A supplier of inspection equipment serves contractors who survey ship hulls, tanks, penstocks and harbour steelwork. They need an underwater utility crawler: a small tethered vehicle, lit and watched by camera, that drives on steel both dry and submerged, holds itself there, and carries the contractor's own tools on its roof. The tools need power and data from the vehicle. One person sets it on the steel and recovers it, often in salt water and far from a workshop, so running gear and drives must come apart with hand tools.

It must stay where it stops, on a vertical plate too, if the pilot lets go or the tether is cut. Steel plate is often curved, and carries weld beads. The tether is given: 6.2 mm in diameter, with six cores.

The maker is a small machine shop that assembles by hand. The yearly number will not carry hardened production dies.

| Need | Target or limit |
|---|---|
| Yearly volume | 150 |
| Water depth, sealing | 50 m, IP68 |
| Mass without tool | 16.6 kg |
| Width, length | at most 370 mm, 500 mm |
| Tool payload | 9 kg, also up vertical steel in air |
| Speed | 12 m/min, also on that climb |
| Weld bead to cross | 3 mm |
| Supply | 19.2 V |
| Run time | 8 h of survey work: lamps on, driving a tenth of the time |
| Pull on tether, and on safety line | 90 kg each |

---

**The dry climb sizes the drive, the depth sizes the shell**

In water the vehicle loses much of its weight, so the hard case is a vertical plate in air with a 9 kg tool. I expect the crawler to come out nearer 18.4 kg than 16.6, so I size for that: (18.4 + 9) × 9.81 = 269 N. At 50 m the water presses with 0.5 MPa on every wall, pane and seal.

**Holding on without spending power**

Suction and thrusters need water or a clean plate, and both draw power while the crawler stands. Permanent magnets work dry and dead. A full ring of magnets turning with each wheel would always leave three quarters of itself facing away from the steel. Instead, one 90 degree arc hangs still inside each hollow wheel while the rim turns round it. The arc weighs 635 g; full rings would add about 5.7 kg over three wheels.

The magnet sits 6.7 mm from the steel: 1.2 mm of air, 2.5 mm of aluminium rim and 3 mm of rubber. It pulls 420 N there, and up to 470 N with the tread squeezed. With the body's centre of mass about 120 mm off the wall and the tool at 228 mm, the overturning moment is 42 N m. Over the 260 mm wheelbase that takes 160 N off the upper wheels. The driven pair keeps 2 × 420 − 160 = 680 N, so the tyres need a friction of 269 / 680 = 0.40, and more under a tall tool. Wet, painted steel must prove that. Because a slide would drop 27 kg, a braked reel overhead must keep the safety line tight on every climb in air, through a bridle to the M6 boss on each side of the nose, since the lifting eye lies behind the tool. Each leg's rope eye swings there on a 10 mm spacer under an 18 mm washer; clamped by the screw itself, it could work that loose as the crawler steers. Reel and bridle are bought and packed with each crawler. Caught without slack, the load pulls at most 2 × 269 = 538 N of the line's 883 N, so the reel's brake is set to slip at 700 N. Reel and bridle must be tried on a steel wall before any crawler is released for use.

**Three wheels on curved plate**

Four wheels rock on a curved hull and scrub when they turn, with a magnet pressing each one down. Three always touch. Two driven front wheels steer by their difference, and a caster follows with 28 mm of trail. Its corner sweeps 117 mm about the swivel, so behind a full-depth hull it would need 234 mm of length to itself. It swings instead in an arch under the tail, about 4 mm clear of the front wall, which leaves the deck above it for connectors and the tether. The length is 435 mm at the worst caster angle.

**No turning shaft through the wall**

A lip seal at 0.5 MPa, in grit, is a wearing part between sea and electronics. I pass the torque through a closed wall instead. Twenty magnets on an inner rotor face twenty in the wheel, 5 mm apart. Between them stand the housing's 1.55 mm aluminium wall, a 0.3 mm stainless wear sleeve, the wheel's thin bush and the thin wall of its hub. As an endless tube the housing's wall would collapse at 2 × 69,000 / 0.89 × (1.55 / 78.35)³ = 1.2 MPa, over twice the load. I estimate that the coupling slips at 34 N m, or 31 when warm. The price is eddy-current drag, and a wheel that can slip without an encoder to tell. The controller must see that in the motor's current and stop both motors, which is to be tried on a wall.

**Two long motors in a narrow hull**

Each gearmotor with its brake is 132 mm long. End to end they need 264 mm, and the sealing faces are 158 mm apart. So they lie across the hull side by side, one ahead of the axle and one behind, both 55 mm from it. A 40 to 70 tooth pair of module 1 brings each down to its wheel.

- Speed: 39 / 1.75 = 22.3 rpm on a 172 mm wheel gives 12 m/min.
- Torque: 11 × 1.75 × 0.95 = 18 N m rated, 25 N m at the current limit.
- The climb: 269 × 0.086 / 2 = 11.6 N m a wheel, plus about 5 N m for tyres, bushes and eddy currents, so 16.6 N m.
- A 3 mm weld on that climb: about 23 N m by estimate, at a creep.
- Brake: 0.1 × 150 × 1.75 = 26 N m at the wheel, closed by a spring when power fails.

At peak torque the teeth carry 25 / 0.035 = 714 N, about 230 MPa at the root over an 8 mm face. That asks for case-hardened 16MnCr5. The pinion runs between the gearbox and a ball bearing in the side plate.

**A shell that opens in three directions**

Each drive is built on its own side plate and goes in through the side as a module. The hull splits 96 mm behind the axle, where the battery tray slides out. A hull milled from solid would turn mostly to chips, and die casting needs tooling that 150 a year cannot pay for. Investment castings in A356 give crowned 6 mm walls with ledges inside, and only seats, grooves and threads are machined. The keel, the flattest of these crowned walls, carries 0.5 × 350 / 6 = 29 MPa as a membrane; bending at corners and openings comes on top, and is still to be worked out. The heavy places at the flange corners and the tail's root need risers or chills, and X-rays of the first castings.

The camera tilts in the dry behind an 8.2 mm acrylic pane. Over the 31 mm opening, bending is at most 0.75 × 0.5 × (31 / 8.2)² = 5.4 MPa. No screw touches the pane: its frame stands on spacers and presses through a gasket.

**Wheels that run wet**

Sealing the wheels would add three turning seals, so they flood through porous plugs that keep rust out. Each runs on a phenolic bush and a stainless ball bearing. Drum, lip ring and bush are turned, arms and shoes are milled, and discs are laser cut. The tyres are moulded in simple segmented tools.

**Power, leads and bought parts**

Six lithium iron phosphate cells in series give 19.2 V and, at 6 Ah, 115 Wh. Gearmotors, magnets, bearings, packs, camera, servo and connectors are bought. No wire enters a wheel. Four connectors serve tools with switched power, data and video; a fifth takes the tether's lead. All leads from the rear hull end in one 28-way plug, with slack to hold that hull about 60 mm off while it is connected.

The tether's socket screws into the tail on an M20 thread, so the pull goes into the casting and not into a lead.

**Putting it together, and taking a wheel off**

Window and lamps go in first, then both drive modules, the loaded tray and the rear hull, followed by a vacuum test through the relief valve. Then come the wheels, and last the bridle's two screws. For service, sixteen screws free the disc. A hairpin clip and two screws free the arm, and the magnet lifts 7.8 mm and comes out through the lip ring. The wheel then slides off with the hull still sealed.

**Check against the brief**

- 150 a year: met in the choice of processes; not costed.
- 50 m, IP68: to be tested under pressure.
- Salt water: not shown. Castings are anodised and wet screws stainless, but whether the one zinc anode protects every aluminium part, the bare lip rings included, has to be measured.
- Mass 16.6 kg: missed. Hull with drives 12.8, front wheels 2.9, caster arm 1.7 and its wheel 1.0 make about 18.4 kg. The climb sizes drives and magnets, and thinner castings would need new pressure sums, so I ask the buyer: will 18.4 kg do?
- Width and length: met, 330 and 435 mm.
- 9 kg up a dry wall: torque not shown. 16.6 of 18 N m leaves 8%, and the drag in it is a guess that has to be measured; grip to be tested.
- Staying put without power: the brakes' 26 N m exceeds the 11.6 N m that the weight asks of each wheel; grip on wet and curved plate to be tested.
- Hand tools: met, for wheels and for whole drive modules.
- Set on the steel and recovered by one person: missed, for want of the release lever described below.
- 12 m/min: not shown. The sum leaves nothing for a squeezed tread or a tiring battery; if the test on the climb falls short, the motors need a faster winding.
- 3 mm weld: to be tested, with only 2 N m in hand. The bead also lifts the magnets, so their pull there must be measured and the grip worked out.
- 19.2 V: met.
- 8 h: to be tested. With lamps at three quarters, an estimated 13.5 W gives 115 / 13.5 = 8.5 h; at full, 115 / 15.9 = 7.2 h falls short unless the tether's charge core makes it up. On a continuous loaded climb I expect only 40 minutes.
- 90 kg on the tether and the safety line: met by calculation at socket and eye; the bridle's two bosses to be tested. One leg can take all 883 N when the crawler stands across the wall, so its screw has to be worked out for that. The lifting eye sees 883 / 138 = 6.4 MPa at its hole, where A356-T6 yields at about 165, and the socket is rated for 150 kg. The tether's pull, 105 mm above the keel, puts about 410 N on each of the two upper M6 joint screws.
- Tool power and data: met, with 19.2 V, up to 2 A, and RS-485 at each of four connectors, though on the loaded climb the 12 A main fuse leaves only about 3 A for all four together.

Two weaknesses remain. The magnets do not swing, so the crawler is set on each face by hand and cannot drive from floor to wall. And three magnets hold with up to 1,410 N, more than the safety line's 883 N, so the crawler must be levered off the steel one wheel at a time. That can crush fingers, so it still needs a release lever that raises and lowers each wheel with both hands clear of the tyres. Before release, where it bears on the hull has to be worked out, and the lever tried on a steel wall. The model below doesn't yet have this lever, and of the safety line it has only the bridle's screws, spacers and washers, not the rope or the reel.

design.py (build123d, millimetres) builds the pieces and their assembly, and ends with product, the parts list, where each made piece names the folder of its shop programs. Its other words: bodies: what moves as one, the first standing still; joins: how the copies of a body hold; joints: a tree, each at 0 in the pose drawn; flexible: thin and springy; couples: gears, screws, belts and cables; rolls: how it runs on the floor; cables: drawn only; order: each copy with the way it comes from, and how far; show: about six seconds of the product at work; along: threaded on before the wire is fixed; carries: the load of its use; yearly: how many are made in a year; spec: the ratings, loads, sizes and flows of such a product; drives: what moves each axis; tools: tool points with their payload. Part 1 of 4:

FILE: design.py
"""Three-wheeled magnetic utility crawler for work to 50 m under water. The nose points to -y, its left to +x."""

import functools
import math

from build123d import *


def polar(r, angle, centre=(0, 0)):
    return centre[0] + r * math.cos(math.radians(angle)), centre[1] + r * math.sin(math.radians(angle))


def ring_of(count, r, start=0):
    return [polar(r, start + k * 360 / count) for k in range(count)]


def pairs(points):
    """Each point and its twin on the other side of x = 0."""
    return [(way * x, y) for x, y in points for way in (1, -1)]


# Axes
AXLE_Z, SWIVEL_Y = 86, 232
TRAIL = 28  # as much as the arch under the tail has room for
CASTER_TURN = 132
AXLE = (0, AXLE_Z)
TILT_Y, TILT_RANGE = -45, 30

# Hull section: four crowned sides and four corners
ROOF_Z, KEEL_Z, WAIST_Z, HULL_HALF = 228, 100, 170, 68
ROOF_R, KEEL_R, FLANK_R, SHOULDER_R, BILGE_R = 200, 350, 140, 28, 34
WALL = 6
JOINT_Y, BLEND = 96, 2
LUGS = [(68, 213.5, 32), (47, 97, -62)]  # x, z, and the way that the lug points
LUG_R, LUG_ROOT, FRONT_LUG_T, REAR_LUG_T, LUG_WASHER_T = 7.5, 11.5, 13.5, 10, 1.6
DOWEL_D, DOWEL_L, DOWEL_PLAY, DOWEL_AT = 3, 10, 0.1, (65.5, 207)
SEAL_CORD, GROOVE_W, GROOVE_H = 1.8, 2.4, 1.35
THIN_CORD, THIN_GROOVE_W, THIN_GROOVE_H = 1.5, 2, 1.15

# Front hull
NOSE_Y, NOSE_R, NOSE_EDGE_R = -81, 220, 5
NOSE_ROWS = [(-43, 0, 0, 0), (-57, 1.6, 1, 2), (-70, 4.8, 2.8, 5), (-83, 9, 5.6, 9)]  # y, and how far flank, roof and keel draw in
NOSE_INSIDE_Y, WINDOW_PAD_Y = -65, -60
PIVOT_BOSS, PIVOT_BOSS_D, PIVOT_BOSS_X = (-48.5, 208.5), 23, 69
BRIDLE_SPACER_D, BRIDLE_SPACER_L, BRIDLE_WASHER_D = 10, 9, 18  # the eyes of the safety line's bridle swing on spacers, and so don't turn the screws
RAIL_BOSS_YS, RAIL_BOSS_Z, RAIL_BOSS_D, RAIL_BOSS_X, STRAP_HOLE_X = (-33, 20, 73), 220.5, 11, 60, 44
RIB_X, RIB_Z, TRAY_SCREW = 43, 203, (49, 208)
LEDGE_X, LEDGE_Z, LEDGE_H, GUIDE_H, RUNNER_T, RUNNER_PLAY = 57, 164, 6, 4, 3, 0.5  # each runner of the tray lies between a ledge and a guide
GUIDE_Z = LEDGE_Z + RUNNER_T + RUNNER_PLAY
WINDOW_Z, WINDOW_W, WINDOW_H, WINDOW_R, WINDOW_T, WINDOW_SEAT_Y, WINDOW_PLAY = 179.5, 49, 77, 6, 8.2, -69.5, 0.4
SIGHT_W, SIGHT_H, SIGHT_R, SIGHT_LAND, SIGHT_WAIST_R = 31, 58, 5, 1.9, 8
SPACER_BORE, SPACER_D, SPACER_L, NOTCH_W, GASKET_T = 3.2, 4.5, 9, 5.4, 1  # the frame is screwed down on spacers, and holds the pane through a gasket squeezed by a fifth
FRAME_T, FRAME_BAR, FRAME_EAR_R = 2, 3.5, 4.2
CORNER_SCREWS, MIDDLE_SCREWS = pairs([(19, 33.5), (19, -33.5)]), pairs([(21, 0)])
WINDOW_SCREWS = CORNER_SCREWS + MIDDLE_SCREWS
LAMP_X, LAMP_Z, LAMP_Y, LAMP_PAD = 47, 149, -78.5, 1.5
BEZEL_W, BEZEL_H, BEZEL_END_R, BEZEL_T, BEZEL_BORE, BEZEL_SCREW, BEZEL_SCREW_L = 22, 34, 7, 2, 16, 13, 6
LENS_D, LENS_T, LED_D, LED_DEPTH, LAMP_LEAD_D = 19, 3, 13.4, 4, 7.5  # the lamp's plug passes the hole for its lead
LAMPS = pairs([(LAMP_X, LAMP_Z)])
LENS_Y = LAMP_Y + BEZEL_T + LENS_T

# Gear case and side plates; an x is measured from the centre plane
MODULE, PINION_TEETH, GEAR_TEETH, BACKLASH = 1, 40, 70, 0.08
MOTOR_DIST = MODULE * (PINION_TEETH + GEAR_TEETH) / 2
FRONT_ANGLE, REAR_ANGLE = 139, 7  # the left motor lies ahead of the axle, the right one behind it
FRONT_MOTOR, REAR_MOTOR = polar(MOTOR_DIST, FRONT_ANGLE, AXLE), polar(MOTOR_DIST, REAR_ANGLE, AXLE)
FLANGE_X, FLANGE_T, FLANGE_EDGE_R, CHEEK_X, CHEEK_INSET, CHEEK_EDGE_R, BELLY_BLEND = 79, 14, 2, 58.5, 11, 12, 5
FLANGE_ROUNDS = [(*FRONT_MOTOR, 38.5), (-25, 57, 22), (27, 55, 19), (*REAR_MOTOR, 36.5)]
CHEEK_ROUNDS = [(*FRONT_MOTOR, 30), (-25, 57, 19.5), (27, 55, 16.5), (*REAR_MOTOR, 29)]
BELLY_ROUNDS = [(*FRONT_MOTOR, 34), (*REAR_MOTOR, 31)]
TUNNEL_ROUNDS = [(*FRONT_MOTOR, 25), (*REAR_MOTOR, 25)]
OPENING_ROUNDS = [(*FRONT_MOTOR, 25.5), (*AXLE, 38), (*REAR_MOTOR, 25.5)]
GEAR_POCKET_X, PLATE_LAND = 64.5, 2.1
PLATE_SCREWS = [polar(32.5, 122, FRONT_MOTOR), polar(32.5, 203, FRONT_MOTOR), (-53.5, 75), (-33, 42.5), (33, 43), (61, 59),
                polar(32, -12, REAR_MOTOR), polar(32, 45, REAR_MOTOR), (43, 130), (-9, 146)]
PLATE_T, PLATE_PILOT_H, PLATE_PILOT_PLAY, PAD_H, SPIGOT_H = 6, 1.5, 0.1, 3, 4
PAD_X = FLANGE_X + PLATE_T + PAD_H
PLATE_EDGE_R, PINION_BOSS_D, PAD_EDGE_R, PAD_BLEND = 1.5, 29, 1, 9.5
BRIDGE_X, BRIDGE_T, BRIDGE_R, POST_D, POST_SINK = 58, 4, 24.3, 9, 1.5
BRIDGE_SPAN = math.dist(FRONT_MOTOR, REAR_MOTOR)
BRIDGE_POSTS = [(33, 17), (66, 17), (116.5, -5.5)]  # along the bridge from its motor, and up

# Drive
GEARBOX_D, GEARBOX_L, MOTOR_D, MOTOR_L, MOTOR_CAP_D, MOTOR_CAP_L = 48, 50, 47, 50, 37, 10
BRAKE_D, BRAKE_L, BRAKE_ROOM_D = 22, 22, 23.5  # each brake reaches through the other drive's bridge
MOTOR_PILOT_D, MOTOR_PILOT_H, MOTOR_SCREW_R, MOTOR_SHAFT_D, MOTOR_SHAFT_L = 22, 2, 17.5, 12, 25
PINION_X, PINION_HUB_D, PINION_HUB_L, PINION_W, PINION_KEY = 62.5, 24, 5.5, 9, (4, 12, 2.5)  # key: side, length, depth in the shaft
GEAR_X, GEAR_W, GEAR_L, GEAR_HUB_D, GEAR_BORE, GEAR_KEY = 68.5, 8, 16.5, 32, 20, (6, 12, 3.5)
MAIN_BEARING, SMALL_BEARING = (25, 37, 7, 28.8), (12, 24, 6, 15.8)  # 6805 and 6901, with C3 clearance and rubber seals: bore, outside, width, inner ring
MAIN_BEARING_X, GEAR_CLEAR_D = GEAR_X + GEAR_L, 33.5
PINION_BEARING_X, PINION_FLOAT = FLANGE_X - PLATE_PILOT_H, 0.5  # a 6901 in the side plate carries the shaft's end, so the pinion runs between bearings
PINION_L = PINION_BEARING_X - PINION_X
SHAFT_X, SHAFT_BORE, CLIP_GROOVE_D, CLIP_GROOVE_W = 65.5, 10, 19, 1.3  # DIN 471 groove
POLES, MAGNET_X, MAGNET_L, MAGNET_W, INNER_MAGNET_R, OUTER_MAGNET_T = 20, 100, 30, 10, 38, 8
ROTOR_FLAT_R, ROTOR_RIM_D, ROTOR_RIM_T, STUB_CLEAR_D = 32.4, 70, 2, 20
ROTOR_CUP_D, ROTOR_WEB_X, ROTOR_HUB_D, ROTOR_HUB_X = 57, 102, 28, 125
HOUSING_D, HOUSING_BORE, HOUSING_DEPTH, HOUSING_END_X = 79.9, 76.8, 43, 135.5
SEAT_BOSS_D, SEAT_BOSS_Z = 30, 38  # the fixed shaft's seat stands into the rotor's cup
HOUSING_FLANGE_D, HOUSING_FLANGE_T, HOUSING_SEAL_D, HOUSING_SEAL_H = 96, 5, 82, 1.5
HOUSING_SCREW_R = 44.2
HOUSING_SCREWS, HOUSING_DOWEL = ring_of(6, HOUSING_SCREW_R, 36), polar(HOUSING_SCREW_R, 66)  # clear of the pinion's bearing on both sides; the dowel lets the housing on one way only
SLEEVE_X, SLEEVE_D, SLEEVE_L = 99, 80.5, 15  # the wheel runs on a wear sleeve, which spares the pressure wall
NOSE_D, COLLAR_X, COLLAR_D, COLLAR_T, SEAT_D, SEAL_NECK_D = 25, 136.5, 25, 2, 14, 11.7
SHAFT_DOWEL, SHAFT_DOWEL_DEPTH = (0, 9.7), 8.3  # it enters before the seat grips, and so aims the holding magnet at the floor
SHAFT_SEAL_X, SHAFT_KNURL_X = 128.5, 130.3  # the seal goes in ahead of the knurl, so its bore stays smooth
STUB_X, WHEEL_BEARING_X, SHAFT_END_X, SHAFT_END_D, SHAFT_FLATS, CLIP_HOLE_D = 117.5, 139, 161.5, 11, 8, 2.2
FLAT_SHIFT = 0.5  # the flats lie off centre, so the arm fits one way up only
PRESS, FIRM_PRESS, BEARING_GRIP = 0.02, 0.08, 0.012  # interference of pressed pieces, of thin or soft ones, and of bearing rings
MAIN_JOURNAL_D, MAIN_SEAT_D = MAIN_BEARING[0] + 0.01, MAIN_BEARING[1] + 0.02  # k5 and H7: the outer ring is bonded in, and keeps its clearance in cold water
MOTOR_JOURNAL_D, PINION_SEAT_D = MOTOR_SHAFT_D + 0.01, SMALL_BEARING[1] + 0.02  # k6 and H7: the outer ring floats

# Wheels
WHEEL_X, WHEEL_W, RIM_D, HUB_FLANGE_T = 99, 65.5, 166, 7
RIM_BORE, DRUM_L = 161, 62
RING_BORE, RING_L, RING_THREAD_D, RING_PITCH, RING_RELIEF, RING_EDGE_R = 149, 9, 162, 1, 2, 1.2  # M162 x 1
RING_ROOT_D = RING_THREAD_D - 1.6 * RING_PITCH
WHEEL_BEARING = (12, 28, 8, 17.1)  # 6001
HUB_D, HUB_L, HUB_EDGE_R, HUB_BORE, HUB_DEPTH, HUB_BOSS_D, HUB_LIP_D = 107, 42.5, 4, 83, 38.2, 40, 26
DISH_D, DISH_H, DISH_CHAMFER = 140, 2, 1.5
POCKET_R, POCKET_PLAY, DOGBONE_D, DOGBONE_IN = 47, 0.15, 4, 1.4  # the pockets' corners are drilled out
FILTER_D, WHEEL_DRAINS = 8, [polar(76, -80 + 20 * k) for k in range(6)]  # the wheels flood and drain through filters, fast enough to spare the discs in a dive, and rust stays out
BUSH_PLAY, BUSH_LIP_D, BUSH_LIP_T = 0.2, 64, 1.5  # the play that is left once bush and sleeve are pressed home
BUSH_BORE = SLEEVE_D + 2 * FIRM_PRESS + BUSH_PLAY  # the bush closes, and the sleeve grows, by its interference
MAGNET_COVER_D, MAGNET_COVER_BORE, MAGNET_COVER_T = HUB_D, 82, 1
RESIN_BED_T, RESIN_BORE = 0.3, 84
TYRE_W, TYRE_EDGE, TYRE_R, TYRE_CROWN, LUG_H = 63, 0.5, AXLE_Z, 1.1, 1
TREAD_LUGS, TREAD_LUG_W, TREAD_ANGLE, TREAD_TIP = 28, 3.5, 38, 1
DISC_D, DISC_T, DISC_SINK = 161, 2.5, 2
DISC_SCREW_ANGLE = 4
DISC_SCREWS = ring_of(16, 77, DISC_SCREW_ANGLE)
SPANNER_NOTCH_D, SPANNER_NOTCHES = 6, ring_of(4, RING_BORE / 2 + 0.5, DISC_SCREW_ANGLE + 180 / len(DISC_SCREWS))
ARM_X, ARM_HUB_D, ARM_HUB_T, ARM_PLATE_T, ARM_W, ARM_R, ARM_NOTCH_D, ARM_STEP_H = WHEEL_BEARING_X + WHEEL_BEARING[2], 66, 8, 5, 73, 72.5, 58, 5
ARM_WEDGE, ARM_WEDGE_H, ARM_BOSS_D = [(-9, -13), (9, -13), (24, 14), (12, 25), (-12, 25), (-24, 14)], 2.5, 18
ARM_BORE_L = 10.5  # the arm's seat on the shaft's flats, from its nose to the top of its boss
HOLD_X, HOLD_L, HOLD_IN_R, HOLD_GAP, HOLD_ANGLE, HOLD_THREAD = 107, 44, 62, 1.2, 90, 8
HOLD_R = RIM_BORE / 2 - HOLD_GAP
HOLD_LIFT = 7.8  # raised so far, the holding magnet passes between hub and lip ring
SHOE_L, SHOE_IN_R, SHOE_SCREWS, HOLD_SCREWS = 12, 53, pairs([(20, -54)]), pairs([polar(67, -65)])
SHOE_X, SHOE_CHEEK_T = ARM_X + ARM_HUB_T - SHOE_L, ARM_X + ARM_HUB_T - HOLD_X - HOLD_L
HAIRPIN_D = 2
HAIRPIN_X = ARM_X + ARM_BORE_L + 0.1 + HAIRPIN_D / 2
WHEEL_MID_X = WHEEL_X + TYRE_EDGE + TYRE_W / 2

# Rear hull
TAPER_ROWS = [(142, 0), (187, 3), (227, 12), (268, 27)]  # y, and how far the flank draws in
ARCH_Y, ARCH_R, ARCH_EDGE_R, TAIL_Z, DECK_Z = 216, 106, 3, 188, 206
BULKHEAD_Y = 173
UPRIGHT_X, UPRIGHT_Y, UPRIGHT_Z, UPRIGHT_BOSS_D = 22, 132, 233, 25
SLANT, SLANT_Y, SLANT_Z, SLANT_XS, SLANT_BOSS_D, SLANT_BOSS_L, SLANT_HOLE_L = 15, 184, 221, (44, 19, -19, -44), 24, 52, 24
SLANT_SPOT_D, SLANT_SPOT_H = 26, 0.6  # the seats are spot faces
EYE_Y, EYE_Z, EYE_R, EYE_FOOT, EYE_T, EYE_HOLE = 177, 241, 11, 16, 11, 9
SWIVEL_BOSS_D, SWIVEL_TOP_Z, SWIVEL_CLEAR_D, SPOT_FACE_D = 42, 217, 31, 48
TAIL_Y, TAIL_END_Y, TAIL_END_R, TAIL_HALF, TAIL_TOP_Z, TAIL_SHOULDER_R = 268, 314, 150, 39, 223, 13
WELL_Y, WELL_W, WELL_L, WELL_Z, DRAIN_D = 294, 36, 20, 193, 4
TAIL_COVER_W, TAIL_COVER_L, TAIL_COVER_T = 53, 27, 3
TAIL_COVER_SCREWS = pairs([(22, -8.5), (22, 8.5)])
INLET_Z = (TAIL_Z + TAIL_TOP_Z) / 2
INLET_D, INLET_H, INLET_SEAT_Y, INLET_THREAD_D, INLET_THREAD_L = 32, 7, 313, 20, 9  # M20 x 1.5 socket for the tether
BRACKET_T, BRACKET_L, BRACKET_SILL_Z, EAR_Z, EAR_IN_X, EAR_OUT_X, EAR_T = 6, 18, 226, 245, 21, 35, 4
EAR_HOLE_Y, EAR_HOLE_Z, EAR_HOLE_D, EAR_EYE_X = 269, 238, 6, 26
BRACKET_SCREWS, TETHER_HOLE, TETHER_HOLE_D, TETHER_HOLE_L, TETHER_SLANT = pairs([(29, 215)]), (9, 215), 10, 30, 28
ANODE_AT, ANODE_D, ANODE_T = (-14, 216.5), 20, 4
PORT_D, PORT_PITCH, PORT_L, SHELL_D, SHELL_NECK_D, SHELL_BORE = 12, 1, 10, 22, 16, 17  # M12 x 1 bulkhead connector
SHELL_FLANGE_T, SHELL_NECK_Z, SHELL_H, SHELL_DEPTH, PORT_SEAL_D = 2.5, 9.5, 20, 8, 16
VENT_D, GUARD_H = 6, 10  # the outer right port is the relief valve
TETHER_D = 6.2

# Caster
LEG_X, LEG_T, LEG_W, LEG_BEND_R, LEG_END_R, LEG_SWEEP, LEG_EDGE_R = -45, 13, 50, 20, 29, 45, 3
CROWN_Z, CROWN_T, CROWN_BOSS_D, CROWN_BOSS_Z = 175, 10, 42, 186.5
LOWER_BEARING, UPPER_BEARING = (20, 42, 12, 27), (17, 35, 10, 22.8)  # 6004 and 6003, flush with the tail's two faces
LOWER_SEAT_Z, UPPER_SEAT_Z = TAIL_Z + LOWER_BEARING[2], SWIVEL_TOP_Z - UPPER_BEARING[2]
LOWER_SEAT_D, UPPER_SEAT_D = LOWER_BEARING[1] - BEARING_GRIP, UPPER_BEARING[1] - BEARING_GRIP
PIN_FOOT_D, PIN_PILOT_D, PIN_PILOT_H, PIN_PLAY, WASHER_D, WASHER_T, WASHER_RELIEF = 32, 20, 2, 0.01, 38, 3, 0.3
PIN_TOP_Z = SWIVEL_TOP_Z + 0.1  # the end float
CASTER_NECK_D, CASTER_PILOT_D, CASTER_PILOT_H, CASTER_GRIP = 52, 20, 3, 17.5
CASTER_BOSS_D, CASTER_HOLLOW_D = 27, 63
CASTER_SCREW_R = 19
CASTER_SCREWS, CASTER_DOWEL = ring_of(4, CASTER_SCREW_R, 45), (0, CASTER_SCREW_R)
CASTER_HUB_X = WHEEL_MID_X + LEG_X

# Tray and electrics
PACK_W, PACK_L, PACK_H, PACK_PLAY = 74, 108, 33, 0.25  # three 32700 cells (32.4 x 70.5) that lie crosswise, and their protection board behind them
TRAY_Z, TRAY_WALL, TRAY_EAR_T, RUNNER_X, GUSSET_W, GUSSET_L = 118, 2, 5, 60.5, 12, 40
TRAY_X, TRAY_TOP_Z, TRAY_END_Y = PACK_W / 2 + PACK_PLAY + TRAY_WALL, TRAY_Z + 2 * (PACK_H + PACK_PLAY + TRAY_WALL), JOINT_Y + TRAY_EAR_T
PACK_Y, PACK_ZS = TRAY_END_Y - PACK_PLAY - PACK_L, [TRAY_Z + TRAY_WALL + k * PACK_H for k in range(2)]
TRAY_FRONT_Y = PACK_Y - PACK_PLAY - TRAY_WALL
KEEPER_Z, KEEPER_W, KEEPER_T, KEEPER_SCREW_X = PACK_ZS[1], 14, 2, 42
BOARD_Y, BOARD_Z, BOARD_W, BOARD_L, BOARD_T = -10, TRAY_TOP_Z + 4, 64, 135, 1.6
BOARD_SCREWS, BOARD_RESTS = pairs([(19.5, 4.5), (19.5, 103)]), [(0, 30), (0, 54), (0, 78), (0, 106)]  # from the board's front edge, as are the sockets
SOCKET_X, OUTER_SOCKET_X = 19, 28
SOCKETS = {"upper pack": (SOCKET_X, 115), "lower pack": (-SOCKET_X, 115), "right motor": (SOCKET_X, 27), "left motor": (-SOCKET_X, 27),
           "left lamp": (SOCKET_X, 14.5), "right lamp": (-SOCKET_X, 14.5), "camera": (SOCKET_X, 42), "servo": (-SOCKET_X, 42),
           "right brake": (OUTER_SOCKET_X, 42), "left brake": (-OUTER_SOCKET_X, 42), "probe": (OUTER_SOCKET_X, 14.5),
           "harness": (0, 129)}  # it stands out behind the front hull's mouth
LOOP_Y, BIGHT_YS, BIGHT_Z = 55, (153, 136), 175  # slack beside the packs, for drawing out the tray, and in the rear hull
POWER_WAYS = {"upper pack": 4, "lower pack": 4, "left motor": 2, "right motor": 2}
POWER_PITCH, POWER_PIN_D, POWER_PLUG_H, SIGNAL_PITCH, FINE_PITCH, SIGNAL_PLUG_H = 3.96, 1.7, 16.5, 2.5, 2, 10  # JST VH, XH, and PH or PUD
HARNESS_WAYS = 28
PROBE_L, PROBE_W, PROBE_T, BILGE_PROBE_X, REAR_PROBE = 12, 8, 2, 47.5, (-30, 196)
SERVO_L, SERVO_W, SERVO_H, SERVO_OFFSET, SERVO_SCREW_GAP, SERVO_TAB_T, SERVO_TAB_X, SERVO_TOP_X = 23, 12, 23, 5.5, 28, 2, -33, -27
HORN_X, HORN_T, HORN_SCREW = -21, 3, 6
CRADLE_T, CRADLE_WEB_Y, CRADLE_H, CRADLE_ARM_H, CRADLE_ARM_L, CRADLE_HOLE_D = 2, 12, 34, 16, 10, 12
CAMERA_W, CAMERA_SCREW_GAP, CAMERA_STAND, CAMERA_BOARD_T, CAMERA_LENS_D, CAMERA_L = 32, 28, 6, 1.6, 14, 25
CAMERA_SCREWS = pairs([(CAMERA_SCREW_GAP / 2, CAMERA_SCREW_GAP / 2), (CAMERA_SCREW_GAP / 2, -CAMERA_SCREW_GAP / 2)])

PITCH = {2: 0.4, 2.5: 0.45, 3: 0.5, 4: 0.7, 5: 0.8, 6: 1, PORT_D: PORT_PITCH, INLET_THREAD_D: 1.5}
CLEAR = {2: 2.4, 2.5: 2.9, 3: 3.4, 4: 4.5, 5: 5.5, 6: 6.6}
THREAD_DEPTH = {"hull": 11.5, "dowel": 6, "plate": 7.5, "window": 6, "bezel": 5, "pivot": 10, "rail": 7, "strap": 5, "tray": 8.5, "housing": 6, "post": 8.5,
                "disc": 6.5, "shoe": 8.5, "caster": 9, "bracket": 7.5, "tail": 6}
BOTTOM = (Align.CENTER, Align.CENTER, Align.MIN)
TOP = (Align.CENTER, Align.CENTER, Align.MAX)


def across(y):
    """The plane across the hull at y, facing forward: a sketch's x and y are x and z."""
    return Plane.XZ.offset(-y)


def astern(y):
    """The same, facing aft: a sketch's x is -x."""
    return Plane((0, y, 0), (-1, 0, 0), (0, 1, 0))


def side(x):
    """The plane along the hull at x, facing left: a sketch's x and y are y and z."""
    return Plane.YZ.offset(x)


def level(z):
    return Plane.XY.offset(z)


def slanted(x):
    """The seat of a slanting connector."""
    return Plane((x, SLANT_Y, SLANT_Z), (-1, 0, 0), (0, *polar(1, SLANT)))


PORTS = [Plane((x, y, UPRIGHT_Z), (1, 0, 0), (0, 0, 1)) for x, y in pairs([(UPRIGHT_X, UPRIGHT_Y)])] + [slanted(x) for x in SLANT_XS]
TETHER_WAY = Plane((TETHER_HOLE[0], TAIL_Y, TETHER_HOLE[1]), (1, 0, 0), (0, *polar(1, 180 - TETHER_SLANT)))  # slants down into the tail


def belt(rounds, grow=0):
    """The outline that a taut band takes round circles (x, y, r), listed anticlockwise."""
    rounds = [(x, y, r + grow) for x, y, r in rounds]
    nexts = rounds[1:] + rounds[:1]
    ways = [math.degrees(math.atan2(y1 - y0, x1 - x0) - math.acos((r0 - r1) / math.hypot(x1 - x0, y1 - y0))) for (x0, y0, r0), (x1, y1, r1) in zip(rounds, nexts)]
    edges = []
    for k, ((x, y, r), (nx, ny, nr)) in enumerate(zip(rounds, nexts)):
        a, b = ways[k - 1], ways[k]
        edges.append(Edge.make_three_point_arc(polar(r, a, (x, y)), polar(r, a + (b - a) % 360 / 2, (x, y)), polar(r, b, (x, y))))
        edges.append(Edge.make_line(polar(r, b, (x, y)), polar(nr, b, (nx, ny))))
    return Face(Wire(edges))


def rounded_rect(w, h, r, grow=0):
    return belt([(sx * (w / 2 - r), sy * (h / 2 - r), r) for sx, sy in ((1, 1), (-1, 1), (-1, -1), (1, -1))], grow)


def oval(grow=0):
    """A lamp bezel's outline, of four arcs."""
    a, b, r = BEZEL_H / 2 + grow, BEZEL_W / 2 + grow, BEZEL_END_R + grow
    flank_r = ((a - r) ** 2 + b * b - r * r) / (2 * (b - r))
    x, y = polar(r, math.degrees(math.atan2(a - r, flank_r - b)), (0, a - r))
    points = [(x, -y), (b, 0), (x, y), (0, a), (-x, y), (-b, 0), (-x, -y), (0, -a), (x, -y)]
    return Face(Wire([Edge.make_three_point_arc(*points[k:k + 3]) for k in (0, 2, 4, 6)]))


def band(outer, inner):
    return Face(outer.outer_wire(), [inner.outer_wire()])


def turned(points):
    """A solid about z through corners (diameter, z); a third number chamfers the corner, or rounds it if it is negative."""
    with BuildPart() as p:
        with BuildSketch(Plane.XZ) as s:
            Polygon(*[(d / 2, z) for d, z, *_ in points], align=None)
            for d, z, *edge in points:
                if edge:
                    corner = s.vertices().sort_by_distance((d / 2, z, 0))[0]
                    chamfer(corner, edge[0]) if edge[0] > 0 else fillet(corner, -edge[0])
        revolve(axis=Axis.Z)
    return p.part


def drilled(plane, points, d, depth, sink=0):
    """Plain holes into a face, countersunk to the diameter sink."""
    hole = turned([(0, 0), (0, -depth), (d, -depth), *([(d, (d - sink) / 2), (sink, 0)] if sink else [(d, 0)])])
    return [plane * Pos(x, y) * hole for x, y in points]


def tapped(plane, points, d, depth):
    """Blind threads into a face, with the tap drill's end below them."""
    core, deep = d - PITCH[d], depth + 1.5 * PITCH[d] + 0.3
    hole = turned([(0, 0), (0, -deep - 0.18 * core), (core, -deep), (core, -depth), (d, -depth), (d, 0)])
    return [plane * Pos(x, y) * hole for x, y in points]


def countersunk(plane, points, d, depth):
    """Holes for ISO 10642 screws."""
    return drilled(plane, points, CLEAR[d], depth, 2.24 * d)


# Hull

@functools.cache
def hull_section(inset=0, narrow=0, drop=0, lift=0):
    with BuildSketch() as s:
        with Locations((0, ROOF_Z - drop - ROOF_R)):
            Circle(ROOF_R - inset)
        with Locations((0, KEEL_Z + lift + KEEL_R)):
            Circle(KEEL_R - inset, mode=Mode.INTERSECT)
        for way in (1, -1):
            with Locations(Location((way * (HULL_HALF - narrow - FLANK_R), WAIST_Z, 0), 90)):
                Circle(FLANK_R - inset, mode=Mode.INTERSECT)
        fillet(s.vertices().sort_by(Axis.Y)[2:], SHOULDER_R - inset)
        fillet(s.vertices().sort_by(Axis.Y)[:2], BILGE_R - inset - narrow / 3)
    return s.sketch.face()


@functools.cache
def lug_outlines():
    lugs = []
    for x, z, angle in LUGS:
        with BuildSketch() as s:
            Circle(LUG_R)
            Rectangle(LUG_ROOT, 2 * LUG_R, align=(Align.MAX, Align.CENTER))
        lugs += [Pos(way * x, z) * Rot(0, 0, 90 + way * (angle - 90)) * s.sketch.face() for way in (1, -1)]
    return lugs


LUG_HOLES = pairs([(x, z) for x, z, _ in LUGS])


@functools.cache
def front_skin():
    """The front hull's outside as one solid."""
    with BuildPart() as flanges:
        extrude(side(FLANGE_X - FLANGE_T) * belt(FLANGE_ROUNDS), amount=FLANGE_T)
        fillet(flanges.faces().sort_by(Axis.X)[0].edges(), FLANGE_EDGE_R)
        mirror(about=Plane.YZ)
    with BuildPart() as cheeks:
        loft([side(FLANGE_X - FLANGE_T) * belt(CHEEK_ROUNDS), side(CHEEK_X) * belt(CHEEK_ROUNDS, -CHEEK_INSET)], ruled=True)
        fillet(cheeks.faces().sort_by(Axis.X)[0].edges(), CHEEK_EDGE_R)
        mirror(about=Plane.YZ)
    with BuildPart() as p:
        loft([across(y) * hull_section(0, *rest) for y, *rest in NOSE_ROWS])
        with BuildSketch(level(KEEL_Z - 1)):
            with Locations((0, NOSE_Y + NOSE_R)):
                Circle(NOSE_R)
        extrude(amount=ROOF_Z, mode=Mode.INTERSECT)
        fillet(p.faces().sort_by(Axis.Y)[0].edges(), NOSE_EDGE_R)
        extrude(across(JOINT_Y) * hull_section(), amount=JOINT_Y - NOSE_ROWS[0][0], dir=(0, -1, 0))
        extrude(side(0) * belt(BELLY_ROUNDS), amount=FLANGE_X - 1, both=True)
        fillet(p.edges(Select.NEW), BELLY_BLEND)
        add(flanges.part)
        fillet(p.edges(Select.NEW), BLEND)
        add([Solid.make_loft([(across(LAMP_Y + back) * Pos(x, z) * oval(LAMP_PAD + back / 8)).outer_wire() for back in (0, 12)], ruled=True) for x, z in LAMPS])
        fillet(p.edges(Select.NEW), LAMP_PAD)
        with BuildSketch(side(0)):
            with Locations(PIVOT_BOSS):
                Circle(PIVOT_BOSS_D / 2)
        extrude(amount=PIVOT_BOSS_X, both=True)
        fillet(p.edges(Select.NEW), BLEND)
        with BuildSketch(side(0)):
            with Locations([(y, RAIL_BOSS_Z) for y in RAIL_BOSS_YS]):
                Circle(RAIL_BOSS_D / 2)
            with Locations([(y, RAIL_BOSS_Z) for y in RAIL_BOSS_YS[::2]]):
                Rectangle(RAIL_BOSS_D, RAIL_BOSS_D / 2, align=(Align.CENTER, Align.MIN))
        extrude(amount=RAIL_BOSS_X, both=True)
        fillet([e for e in p.edges(Select.NEW) if e.center().Y > 0], BLEND)
        add(cheeks.part)
        fillet([e for e in p.edges(Select.NEW) if abs(e.center().X) < FLANGE_X - FLANGE_T - 0.01], BLEND)
        extrude([across(JOINT_Y) * lug for lug in lug_outlines()], amount=FRONT_LUG_T, dir=(0, -1, 0))
        fillet([e for e in p.edges(Select.NEW).filter_by(Axis.Y) if e.center().Z > WAIST_Z], BLEND)
    return p.part


@functools.cache
def room_section():
    """The hollow, with a ledge and a guide on each side for the tray's runners, and two ribs behind the tool bosses"""
    with BuildSketch() as s:
        add(hull_section(WALL))
        smooth = list(s.vertices())
        with Locations(pairs([(LEDGE_X + 10, LEDGE_Z - LEDGE_H / 2)])):
            Rectangle(20, LEDGE_H, mode=Mode.SUBTRACT)
        with Locations(pairs([(LEDGE_X + 10, GUIDE_Z + GUIDE_H / 2)])):
            Rectangle(20, GUIDE_H, mode=Mode.SUBTRACT)
        with Locations(pairs([(RIB_X + 20, RIB_Z + 20)])):
            Rectangle(40, 40, mode=Mode.SUBTRACT)
        corners = [v for v in s.vertices() if min(v.distance_to(other) for other in smooth) > 0.01]
        fillet(corners, 1)
    return s.sketch.face()


@functools.cache
def front_room():
    """What the front hull's cores leave hollow"""
    with BuildPart() as p:
        loft([across(y) * hull_section(WALL, *rest) for y, *rest in NOSE_ROWS[:3]], ruled=True)
        split(bisect_by=across(NOSE_INSIDE_Y), keep=Keep.BOTTOM)
        fillet(p.faces().sort_by(Axis.Y)[0].edges(), BLEND)
        with BuildSketch(across(0)):
            low, high = LEDGE_Z - LEDGE_H, GUIDE_Z + GUIDE_H
            with Locations(pairs([(LEDGE_X + 10, (low + high) / 2)])):
                RectangleRounded(22, high - low + 3, 2)
            with Locations(pairs([(RIB_X + 20, RIB_Z + 20)])):
                RectangleRounded(43, 43, 2)
        extrude(amount=-NOSE_Y, mode=Mode.SUBTRACT)
        extrude(across(JOINT_Y) * room_section(), amount=JOINT_Y - NOSE_ROWS[0][0], dir=(0, -1, 0))
        extrude(across(WINDOW_PAD_Y) * Pos(0, WINDOW_Z) * rounded_rect(WINDOW_W, WINDOW_H, WINDOW_R, 2), amount=10, mode=Mode.SUBTRACT)
        extrude(side(0) * belt(TUNNEL_ROUNDS), amount=FLANGE_X, both=True)
    return p.part


@functools.cache
def sight(grow=0):
    """The opening behind the pane. It is waisted, so that the seal passes well inside the two middle screws."""
    with BuildSketch() as s:
        add(rounded_rect(SIGHT_W, SIGHT_H, SIGHT_R, grow))
        with Locations(MIDDLE_SCREWS):
            Circle(SIGHT_WAIST_R - grow, mode=Mode.SUBTRACT)
        fillet([v for v in s.vertices() if 1 < abs(v.Y) < SIGHT_WAIST_R], SIGHT_R + grow)
    return Pos(0, WINDOW_Z) * s.sketch.face()


def window_recess(grow=0):
    return Pos(0, WINDOW_Z) * rounded_rect(WINDOW_W, WINDOW_H, WINDOW_R, WINDOW_PLAY + grow)


def hull_groove():
    return band(hull_section(WALL / 2 - GROOVE_W / 2), hull_section(WALL / 2 + GROOVE_W / 2))


@functools.cache
def make_front_hull():
    with BuildPart() as p:
        add(front_skin())
        add(front_room(), mode=Mode.SUBTRACT)
        # Window
        extrude(across(WINDOW_SEAT_Y) * window_recess(), amount=12, mode=Mode.SUBTRACT)
        extrude(across(WINDOW_PAD_Y) * sight(), amount=12, mode=Mode.SUBTRACT)
        extrude(across(WINDOW_SEAT_Y) * band(sight(SIGHT_LAND + THIN_GROOVE_W / 2), sight(SIGHT_LAND - THIN_GROOVE_W / 2)), amount=-THIN_GROOVE_H, mode=Mode.SUBTRACT)
        add(tapped(across(WINDOW_SEAT_Y), [(x, WINDOW_Z + z) for x, z in WINDOW_SCREWS], 3, THREAD_DEPTH["window"]), mode=Mode.SUBTRACT)
        # Lamps
        for x, z in LAMPS:
            extrude(across(LAMP_Y) * Pos(x, z) * oval(0.2), amount=-BEZEL_T, mode=Mode.SUBTRACT)
            seat, land = LENS_D + 0.2, LENS_D + 0.2 - 2 * THIN_GROOVE_W
            add(across(LENS_Y) * Pos(x, z) * turned([(0, LENS_T), (0, -12), (LAMP_LEAD_D, -12), (LAMP_LEAD_D, -LED_DEPTH), (LED_D + 0.2, -LED_DEPTH), (LED_D + 0.2, 0),
                                                     (land, 0), (land, -THIN_GROOVE_H), (seat, -THIN_GROOVE_H), (seat, LENS_T)]), mode=Mode.SUBTRACT)
            add(tapped(across(LAMP_Y + BEZEL_T), [(x, z + BEZEL_SCREW), (x, z - BEZEL_SCREW)], 2, THREAD_DEPTH["bezel"]), mode=Mode.SUBTRACT)
        # Side openings and tool bosses
        cuts = [Solid.extrude(side(GEAR_POCKET_X) * belt(OPENING_ROUNDS), (FLANGE_X - GEAR_POCKET_X, 0, 0)),
                *tapped(side(FLANGE_X), PLATE_SCREWS, 4, THREAD_DEPTH["plate"]),
                *tapped(side(PIVOT_BOSS_X), [PIVOT_BOSS], 6, THREAD_DEPTH["pivot"]),
                *tapped(side(RAIL_BOSS_X), [(y, RAIL_BOSS_Z) for y in RAIL_BOSS_YS], 4, THREAD_DEPTH["rail"]),
                *tapped(level(RAIL_BOSS_Z + RAIL_BOSS_D / 2), [(STRAP_HOLE_X, y) for y in RAIL_BOSS_YS[::2]], 4, THREAD_DEPTH["strap"])]
        add(cuts + [cut.mirror(Plane.YZ) for cut in cuts], mode=Mode.SUBTRACT)
        # Joint
        extrude(across(JOINT_Y) * hull_groove(), amount=GROOVE_H, dir=(0, -1, 0), mode=Mode.SUBTRACT)
        add(drilled(astern(JOINT_Y), LUG_HOLES[:2], 6, FRONT_LUG_T), mode=Mode.SUBTRACT)
        add(tapped(astern(JOINT_Y), LUG_HOLES[2:], 6, THREAD_DEPTH["hull"]), mode=Mode.SUBTRACT)
        add(drilled(astern(JOINT_Y), pairs([DOWEL_AT]), DOWEL_D - PRESS, THREAD_DEPTH["dowel"]), mode=Mode.SUBTRACT)
        add(tapped(astern(JOINT_Y), pairs([TRAY_SCREW]), 4, THREAD_DEPTH["tray"]), mode=Mode.SUBTRACT)
    return p.part


def arch(grow=0):
    """The room that the caster swings in, under the tail."""
    with BuildPart() as p:
        with BuildSketch(side(0)):
            with Locations((ARCH_Y, TAIL_Z - ARCH_R)):
                Circle(ARCH_R + grow)
                Rectangle(120, 2 * (ARCH_R + grow), align=(Align.MIN, Align.CENTER))
        extrude(amount=FLANGE_X, both=True)
    return p.part


@functools.cache
def rear_skin():
    """The rear hull's outside as one solid."""
    with BuildPart() as block:
        with BuildSketch(across(TAIL_Y)) as s:
            with Locations((0, TAIL_Z)):
                Rectangle(2 * TAIL_HALF, TAIL_TOP_Z - TAIL_Z, align=(Align.CENTER, Align.MIN))
            fillet(s.vertices().group_by(Axis.Y)[-1], TAIL_SHOULDER_R)
            fillet(s.vertices().group_by(Axis.Y)[0], ARCH_EDGE_R)
        extrude(amount=TAIL_Y - TAIL_END_Y - 1)
        with BuildSketch(level(TAIL_Z - 1)):
            with Locations((0, TAIL_END_Y - TAIL_END_R)):
                Circle(TAIL_END_R)
        extrude(amount=50, mode=Mode.INTERSECT)
        fillet(block.faces().sort_by(Axis.Y)[-1].edges(), 2)
    with BuildPart() as eye:
        extrude(side(0) * belt([(EYE_Y, EYE_Z, EYE_R), (EYE_Y, DECK_Z - 1, EYE_FOOT)]), amount=EYE_T / 2, both=True)
        fillet([e for f in eye.faces().filter_by(Axis.X) for e in f.edges()], 2.5)
        split(bisect_by=level(DECK_Z - 2))
    with BuildPart() as p:
        extrude(across(JOINT_Y) * hull_section(), amount=TAPER_ROWS[0][0] - JOINT_Y, dir=(0, 1, 0))
        loft([across(y) * hull_section(0, narrow) for y, narrow in TAPER_ROWS])
        add(arch(), mode=Mode.SUBTRACT)
        fillet([e for e in p.edges(Select.NEW) if e.center().Y < TAIL_Y - 1], ARCH_EDGE_R)
        with BuildSketch(side(0)) as s:
            middle = polar(SLANT_SPOT_H, SLANT, (SLANT_Y, SLANT_Z))
            foot = polar((DECK_Z - middle[1]) / math.cos(math.radians(SLANT)), 90 + SLANT, middle)
            Polygon(foot, (TAIL_END_Y, DECK_Z), (TAIL_END_Y, ROOF_Z + 4), (foot[0] - (ROOF_Z + 4 - DECK_Z) * math.tan(math.radians(SLANT)), ROOF_Z + 4), align=None)
            fillet(s.vertices().sort_by_distance((*foot, 0))[0], 2)
        extrude(amount=FLANGE_X, both=True, mode=Mode.SUBTRACT)
        with BuildSketch(level(UPRIGHT_Z)):
            with Locations(pairs([(UPRIGHT_X, UPRIGHT_Y)])):
                Circle(UPRIGHT_BOSS_D / 2)
        extrude(amount=-12)
        with BuildSketch(level(SWIVEL_TOP_Z)):
            with Locations((0, SWIVEL_Y)):
                Circle(SWIVEL_BOSS_D / 2)
        extrude(amount=DECK_Z - SWIVEL_TOP_Z - 1)
        fillet(p.edges(Select.NEW), BLEND)
        add(block.part)
        add(eye.part)
        extrude([across(JOINT_Y) * lug for lug in lug_outlines()], amount=REAR_LUG_T, dir=(0, 1, 0))
        fillet([e for e in p.edges(Select.NEW).filter_by(Axis.Y) if e.center().Z > WAIST_Z], BLEND)
        for x in SLANT_XS:
            with BuildSketch(slanted(x).offset(SLANT_SPOT_H)):
                Circle(SLANT_BOSS_D / 2)
            extrude(amount=-SLANT_BOSS_L)
    return p.part


@functools.cache
def rear_room():
    """What the rear hull's core leaves hollow"""
    with BuildPart() as p:
        extrude(across(JOINT_Y) * hull_section(WALL), amount=TAPER_ROWS[0][0] - JOINT_Y, dir=(0, 1, 0))
        loft([across(y) * hull_section(WALL, narrow) for y, narrow in TAPER_ROWS[:2]], ruled=True)
        split(bisect_by=across(BULKHEAD_Y), keep=Keep.TOP)
        add(arch(WALL), mode=Mode.SUBTRACT)
        fillet(p.edges(Select.NEW) + p.faces().sort_by(Axis.Y)[-1].edges(), BLEND)
    return p.part


def well():
    """The pocket behind the tether's socket, in which its lead turns"""
    with BuildPart() as p:
        extrude(Pos(0, WELL_Y, WELL_Z) * rounded_rect(WELL_W, WELL_L, 4), amount=TAIL_TOP_Z - WELL_Z + 1)
        fillet(p.faces().sort_by(Axis.Z)[0].edges(), BLEND)
    return p.part

@functools.cache
def make_rear_hull():
    with BuildPart() as p:
        add(rear_skin())
        add(rear_room(), mode=Mode.SUBTRACT)
        add(well(), mode=Mode.SUBTRACT)
        add(drilled(across(JOINT_Y), LUG_HOLES, CLEAR[6], REAR_LUG_T), mode=Mode.SUBTRACT)
        add(drilled(across(JOINT_Y), pairs([DOWEL_AT]), DOWEL_D + DOWEL_PLAY, THREAD_DEPTH["dowel"]), mode=Mode.SUBTRACT)
        for port, depth in zip(PORTS, [UPRIGHT_Z - ROOF_Z + 2 * WALL] * 2 + [SLANT_HOLE_L] * 4):
            add(drilled(port, [(0, 0)], PORT_D, PORT_L + 2) + drilled(port, [(0, 0)], PORT_D - PORT_PITCH, depth), mode=Mode.SUBTRACT)
        add([spot for port in PORTS[2:] for spot in drilled(port.offset(1), [(0, 0)], SLANT_SPOT_D, 1)], mode=Mode.SUBTRACT)
        add(drilled(side(EYE_T / 2), [(EYE_Y, EYE_Z)], EYE_HOLE, EYE_T), mode=Mode.SUBTRACT)
        with Locations((0, SWIVEL_Y)):
            add(turned([(0, TAIL_Z - 1), (SPOT_FACE_D, TAIL_Z - 1), (SPOT_FACE_D, TAIL_Z), (LOWER_SEAT_D + 1, TAIL_Z), (LOWER_SEAT_D, TAIL_Z + 0.5), (LOWER_SEAT_D, LOWER_SEAT_Z),
                        (SWIVEL_CLEAR_D, LOWER_SEAT_Z), (SWIVEL_CLEAR_D, UPPER_SEAT_Z), (UPPER_SEAT_D, UPPER_SEAT_Z), (UPPER_SEAT_D, SWIVEL_TOP_Z - 0.5), (UPPER_SEAT_D + 1, SWIVEL_TOP_Z),
                        (0, SWIVEL_TOP_Z)]), mode=Mode.SUBTRACT)
        add(tapped(level(TAIL_TOP_Z), [(x, WELL_Y + y) for x, y in TAIL_COVER_SCREWS], 3, THREAD_DEPTH["tail"]), mode=Mode.SUBTRACT)
        add(tapped(across(TAIL_Y), BRACKET_SCREWS, 4, THREAD_DEPTH["bracket"]), mode=Mode.SUBTRACT)
        add(drilled(TETHER_WAY.offset(4), [(0, 0)], TETHER_HOLE_D, TETHER_HOLE_L), mode=Mode.SUBTRACT)
        add(drilled(astern(TAIL_END_Y), [(0, INLET_Z)], INLET_D + 0.5, TAIL_END_Y - INLET_SEAT_Y) + drilled(astern(TAIL_END_Y), [(0, INLET_Z)], INLET_THREAD_D, TAIL_END_Y - WELL_Y), mode=Mode.SUBTRACT)
        add(drilled(level(WELL_Z), [(0, WELL_Y)], DRAIN_D, WELL_Z - TAIL_Z), mode=Mode.SUBTRACT)
    return p.part


def make_window():
    """It has no holes: open notches clear the spacers, so no screw touches or loads it."""
    with BuildPart() as p:
        with BuildSketch() as s:
            add(rounded_rect(WINDOW_W, WINDOW_H, WINDOW_R))
            with Locations([(x + math.copysign(NOTCH_W, x), y + math.copysign(NOTCH_W, y)) for x, y in CORNER_SCREWS]):
                RectangleRounded(3 * NOTCH_W, 3 * NOTCH_W, NOTCH_W / 2, mode=Mode.SUBTRACT)
            with Locations([(x + math.copysign(NOTCH_W, x), y) for x, y in MIDDLE_SCREWS]):
                SlotOverall(3 * NOTCH_W, NOTCH_W, mode=Mode.SUBTRACT)
            fillet([v for v in s.vertices() if abs(v.X) > WINDOW_W / 2 - 0.01 or abs(v.Y) > WINDOW_H / 2 - 0.01], 0.6)
        extrude(amount=WINDOW_T)
    return p.part


def framing(thickness, hole):
    """The outline that the window's frame and its gasket share."""
    with BuildSketch() as opening:
        Rectangle(WINDOW_W - 2 * FRAME_BAR, WINDOW_H - 2 * FRAME_BAR)
        with Locations(WINDOW_SCREWS):
            Circle(FRAME_EAR_R, mode=Mode.SUBTRACT)
        fillet(opening.vertices(), 1)
    with BuildPart() as p:
        extrude(band(rounded_rect(WINDOW_W, WINDOW_H, WINDOW_R), opening.sketch.face()), amount=thickness, dir=(0, 0, 1))
        add(drilled(level(thickness), WINDOW_SCREWS, hole, thickness), mode=Mode.SUBTRACT)
    return p.part


def make_window_frame():
    return framing(FRAME_T, CLEAR[3])


def make_window_gasket():
    """Of 40 Shore A, so that it presses the pane with under 2 MPa"""
    return framing(GASKET_T, SPACER_D + 0.1)


def make_lamp_bezel():
    with BuildPart() as p:
        extrude(oval(), amount=BEZEL_T)
        Cylinder(BEZEL_BORE / 2, BEZEL_T, align=BOTTOM, mode=Mode.SUBTRACT)
        add(countersunk(level(BEZEL_T), [(0, BEZEL_SCREW), (0, -BEZEL_SCREW)], 2, BEZEL_T), mode=Mode.SUBTRACT)
    return p.part


def make_lamp_lens():
    """Faced to its thickness, which sets the squeeze of its seal."""
    with BuildPart() as p:
        Cylinder(LENS_D / 2, LENS_T, align=BOTTOM)
    return p.part


def bracket_outline():
    with BuildSketch() as s:
        corners = [(TAIL_HALF, DECK_Z + 0.5), (TAIL_HALF, BRACKET_SILL_Z - 8), (EAR_OUT_X, BRACKET_SILL_Z - 2), (EAR_OUT_X, EAR_Z), (EAR_IN_X, EAR_Z), (EAR_IN_X, BRACKET_SILL_Z)]
        Polygon(*corners, *[(-x, z) for x, z in corners[::-1]], align=None)
        fillet([v for v in s.vertices() if DECK_Z + 1 < v.Y < EAR_Z - 1], 5.5)
        fillet(s.vertices().group_by(Axis.Y)[-1], 2)
    return Pos(0, -DECK_Z) * s.sketch.face()


def ear_hollow():
    high = EAR_Z - BRACKET_SILL_Z + 4
    return Pos(0, BRACKET_SILL_Z - DECK_Z + EAR_T + high / 2) * rounded_rect(2 * (EAR_OUT_X - EAR_T), high, 3.5)


def make_tail_bracket():
    """Lies with its front face on z = 0 and the deck at y = 0."""
    sill, ear = BRACKET_SILL_Z - DECK_Z, EAR_HOLE_Z - DECK_Z
    with BuildPart() as p:
        extrude(bracket_outline(), amount=BRACKET_L, dir=(0, 0, -1))
        with Locations((0, sill, -BRACKET_T)):
            Box(3 * TAIL_HALF, 2 * sill, BRACKET_L, align=(Align.CENTER, Align.MAX, Align.MAX), mode=Mode.SUBTRACT)
            Box(2 * EAR_IN_X, sill, BRACKET_L, align=(Align.CENTER, Align.MIN, Align.MAX), mode=Mode.SUBTRACT)
        extrude(ear_hollow(), amount=EAR_T - BRACKET_L, mode=Mode.SUBTRACT)
        add(drilled(Plane.XY, [(x, z - DECK_Z) for x, z in BRACKET_SCREWS], CLEAR[4], BRACKET_T), mode=Mode.SUBTRACT)
        add(drilled(Plane.XY, [(TETHER_HOLE[0], TETHER_HOLE[1] - DECK_Z)], TETHER_HOLE_D, BRACKET_T), mode=Mode.SUBTRACT)
        add(drilled(Plane.XY, [(ANODE_AT[0], ANODE_AT[1] - DECK_Z)], 5, BRACKET_T), mode=Mode.SUBTRACT)
        add(drilled(Plane.XY, pairs([(EAR_EYE_X, ear)]), EAR_HOLE_D, BRACKET_L), mode=Mode.SUBTRACT)
        add(drilled(side(EAR_OUT_X), [(ear, TAIL_Y - BRACKET_T - EAR_HOLE_Y)], EAR_HOLE_D, 2 * EAR_OUT_X), mode=Mode.SUBTRACT)
    return p.part


def make_tail_cover():
    with BuildPart() as p:
        extrude(rounded_rect(TAIL_COVER_W, TAIL_COVER_L, 4), amount=TAIL_COVER_T)
        add(countersunk(level(TAIL_COVER_T), TAIL_COVER_SCREWS, 3, TAIL_COVER_T), mode=Mode.SUBTRACT)
    return p.part


# Drive modules. Round pieces lie along their own z, which points outboard.

def bridge_plane(way, x=0):
    """The bridge's frame on the left (1) or right (-1): its origin on the motor's axis, its x toward the other motor, its y upward."""
    own, other = (FRONT_MOTOR, REAR_MOTOR)[::way]
    return Plane((way * x, *own), (0, other[0] - own[0], other[1] - own[1]), (way, 0, 0))


def post_places(way):
    return [(v.Y, v.Z) for v in (bridge_plane(way).from_local_coords(post) for post in BRIDGE_POSTS)]


def plate_groove():
    return band(belt(OPENING_ROUNDS, PLATE_LAND + GROOVE_W / 2), belt(OPENING_ROUNDS, PLATE_LAND - GROOVE_W / 2))


def motor_place(way):
    return FRONT_MOTOR if way > 0 else REAR_MOTOR


def pad_outline(way):
    """The housing's seat, and the boss over the pinion's bearing."""
    with BuildSketch() as s:
        with Locations(Location((*AXLE, 0), -90)):
            Circle(HOUSING_FLANGE_D / 2)
        with Locations(motor_place(way)):
            Circle(PINION_BOSS_D / 2)
        on_both = lambda v: abs(math.dist((v.X, v.Y), AXLE) - HOUSING_FLANGE_D / 2) + abs(math.dist((v.X, v.Y), motor_place(way)) - PINION_BOSS_D / 2) < 0.01
        fillet([v for v in s.vertices() if on_both(v)], PAD_BLEND)
    return s.sketch.face()


def side_plate(way):
    """The plate for that side as if it stood on the left: x and y are the hull's y and z, and z = 0 is the sealing face."""
    pad, top = PLATE_T + PAD_H, PLATE_T + PAD_H + SPIGOT_H
    post_z = BRIDGE_X + BRIDGE_T - POST_SINK - FLANGE_X
    with BuildPart() as p:
        extrude(belt(FLANGE_ROUNDS), amount=PLATE_T)
        fillet(p.faces().sort_by(Axis.Z)[-1].edges(), PLATE_EDGE_R)
        extrude(level(PLATE_T) * pad_outline(way), amount=PAD_H, dir=(0, 0, 1))
        fillet(p.faces().sort_by(Axis.Z)[-1].edges(), PAD_EDGE_R)
        extrude(belt(OPENING_ROUNDS, -PLATE_PILOT_PLAY), amount=-PLATE_PILOT_H)
        extrude(plate_groove(), amount=GROOVE_H, dir=(0, 0, 1), mode=Mode.SUBTRACT)
        with BuildSketch(level(post_z)):
            with Locations(post_places(way)):
                Circle(POST_D / 2)
        extrude(amount=-post_z)
        with Locations(AXLE):
            add(turned([(0, pad), (HOUSING_BORE - 0.06, pad), (HOUSING_BORE - 0.06, top, 0.5), (0, top)]))
            seat = MAIN_BEARING_X - FLANGE_X
            add(turned([(0, -PLATE_PILOT_H), (GEAR_CLEAR_D, -PLATE_PILOT_H), (GEAR_CLEAR_D, seat), (MAIN_SEAT_D, seat), (MAIN_SEAT_D, top - 0.5), (MAIN_SEAT_D + 1, top), (0, top)]), mode=Mode.SUBTRACT)
        add(drilled(level(-PLATE_PILOT_H).reverse().shift_origin((*motor_place(way), -PLATE_PILOT_H)), [(0, 0)], PINION_SEAT_D, SMALL_BEARING[2] + PINION_FLOAT, PINION_SEAT_D + 1), mode=Mode.SUBTRACT)
        add(drilled(level(PLATE_T), PLATE_SCREWS, CLEAR[4], PLATE_T), mode=Mode.SUBTRACT)
        add(tapped(level(pad), [(way * x, AXLE_Z + y) for x, y in HOUSING_SCREWS], 3, THREAD_DEPTH["housing"]), mode=Mode.SUBTRACT)
        add(drilled(level(pad), [(way * HOUSING_DOWEL[0], AXLE_Z + HOUSING_DOWEL[1])], DOWEL_D - PRESS, THREAD_DEPTH["dowel"]), mode=Mode.SUBTRACT)
        add(tapped(Plane((0, 0, post_z), (1, 0, 0), (0, 0, -1)), [(x, -y) for x, y in post_places(way)], 4, THREAD_DEPTH["post"]), mode=Mode.SUBTRACT)
    return p.part


def make_left_side_plate():
    return side_plate(1)


def make_right_side_plate():
    with BuildPart() as p:
        add(side_plate(-1))
        mirror(about=Plane.YZ, mode=Mode.REPLACE)
    return p.part


def bridge_outline():
    return belt([(0, 0, BRIDGE_R), (BRIDGE_SPAN, 0, BRIDGE_R)])


def make_motor_bridge():
    """Carries a gearmotor on the side plate's three posts; the pinion's bearing keeps it square"""
    with BuildPart() as p:
        extrude(bridge_outline(), amount=BRIDGE_T)
        add(drilled(level(BRIDGE_T), [(0, 0)], MOTOR_PILOT_D + 0.04, BRIDGE_T) + drilled(level(BRIDGE_T), [(BRIDGE_SPAN, 0)], BRAKE_ROOM_D, BRIDGE_T), mode=Mode.SUBTRACT)
        add(countersunk(level(BRIDGE_T), ring_of(4, MOTOR_SCREW_R, 45), 4, BRIDGE_T), mode=Mode.SUBTRACT)
        add(drilled(level(BRIDGE_T), BRIDGE_POSTS, CLEAR[4], BRIDGE_T) + drilled(level(BRIDGE_T), BRIDGE_POSTS, POST_D + 0.1, POST_SINK), mode=Mode.SUBTRACT)
    return p.part


def teeth(count):
    """Involute teeth of 20 degrees, one of them on +x."""
    pitch_r = MODULE * count / 2
    base_r, root_r, tip_r = pitch_r * math.cos(math.radians(20)), pitch_r - 1.25 * MODULE, pitch_r + MODULE
    involute = lambda r: math.tan(a := math.acos(min(base_r / r, 1))) - a
    half = lambda r: math.degrees((math.pi * MODULE / 2 - BACKLASH) / (2 * pitch_r) + involute(pitch_r) - involute(r))
    edges = []
    for k in range(count):
        a, step = k * 360 / count, 360 / count
        edges += [Edge.make_three_point_arc(*[polar(r, a - half(r)) for r in (root_r, pitch_r, tip_r)]),
                  Edge.make_three_point_arc(*[polar(tip_r, a + n * half(tip_r)) for n in (-1, 0, 1)]),
                  Edge.make_three_point_arc(*[polar(r, a + half(r)) for r in (tip_r, pitch_r, root_r)]),
                  Edge.make_three_point_arc(polar(root_r, a + half(root_r)), polar(root_r, a + step / 2), polar(root_r, a + step - half(root_r)))]
    return Face(Wire(edges))


def keyway_top(bore, key):
    """How far a DIN 6885 keyway reaches from the axis."""
    return bore / 2 - key[2] + key[0] + 0.3


def pinion_blank(stock=0):
    top, bore = PINION_HUB_L + PINION_W, MOTOR_SHAFT_D + 0.02 - 2 * stock
    tip, nose = MODULE * (PINION_TEETH + 2), SMALL_BEARING[3] - 0.2
    return [(bore, 0, 0.4), (PINION_HUB_D, 0, 0.3), (PINION_HUB_D, PINION_HUB_L, -0.6), (tip, PINION_HUB_L), (tip, top), (nose, top), (nose, PINION_L), (bore, PINION_L, 0.4)]


def gear_blank(stock=0):
    tip, bore, nose = MODULE * (GEAR_TEETH + 2), GEAR_BORE + 0.02 - 2 * stock, MAIN_BEARING[3] - 0.2
    return [(bore, 0, 0.3), (tip, 0), (tip, GEAR_W), (GEAR_HUB_D, GEAR_W, -0.6), (GEAR_HUB_D, GEAR_L - 1), (nose, GEAR_L - 1), (nose, GEAR_L), (bore, GEAR_L, 0.5)]


def toothed(blank, count, z, width, bore, key):
    with BuildPart() as p:
        add(turned(blank))
        with BuildSketch(level(z)):
            Circle(count * MODULE)
            add(teeth(count), mode=Mode.SUBTRACT)
        extrude(amount=width, mode=Mode.SUBTRACT)
        Box(keyway_top(bore, key), key[0], 2 * GEAR_L, align=(Align.MIN, Align.CENTER, Align.MIN), mode=Mode.SUBTRACT)
    return p.part


def make_pinion():
    with BuildPart() as p:
        add(toothed(pinion_blank(), PINION_TEETH, PINION_HUB_L, PINION_W, MOTOR_SHAFT_D, PINION_KEY))
        add(drilled(across(-PINION_HUB_D / 2), [(0, PINION_HUB_L / 2)], 3, PINION_HUB_D / 2), mode=Mode.SUBTRACT)
    return p.part


def make_gear():
    return toothed(gear_blank(), GEAR_TEETH, 0, GEAR_W, GEAR_BORE, GEAR_KEY)


def key_slot(d, key, z, play=0):
    """A round-ended key, or its seat, on the +x side of a shaft."""
    with BuildPart() as p:
        with BuildSketch(side(d / 2 - key[2])):
            with Locations((0, z)):
                SlotOverall(key[1] + play, key[0], rotation=90)
        extrude(amount=key[0])
    return p.part


GEAR_KEY_Z, PINION_KEY_Z = GEAR_X + GEAR_L / 2 - SHAFT_X, PINION_X - BRIDGE_X + (PINION_HUB_L + PINION_W) / 2 - 0.5
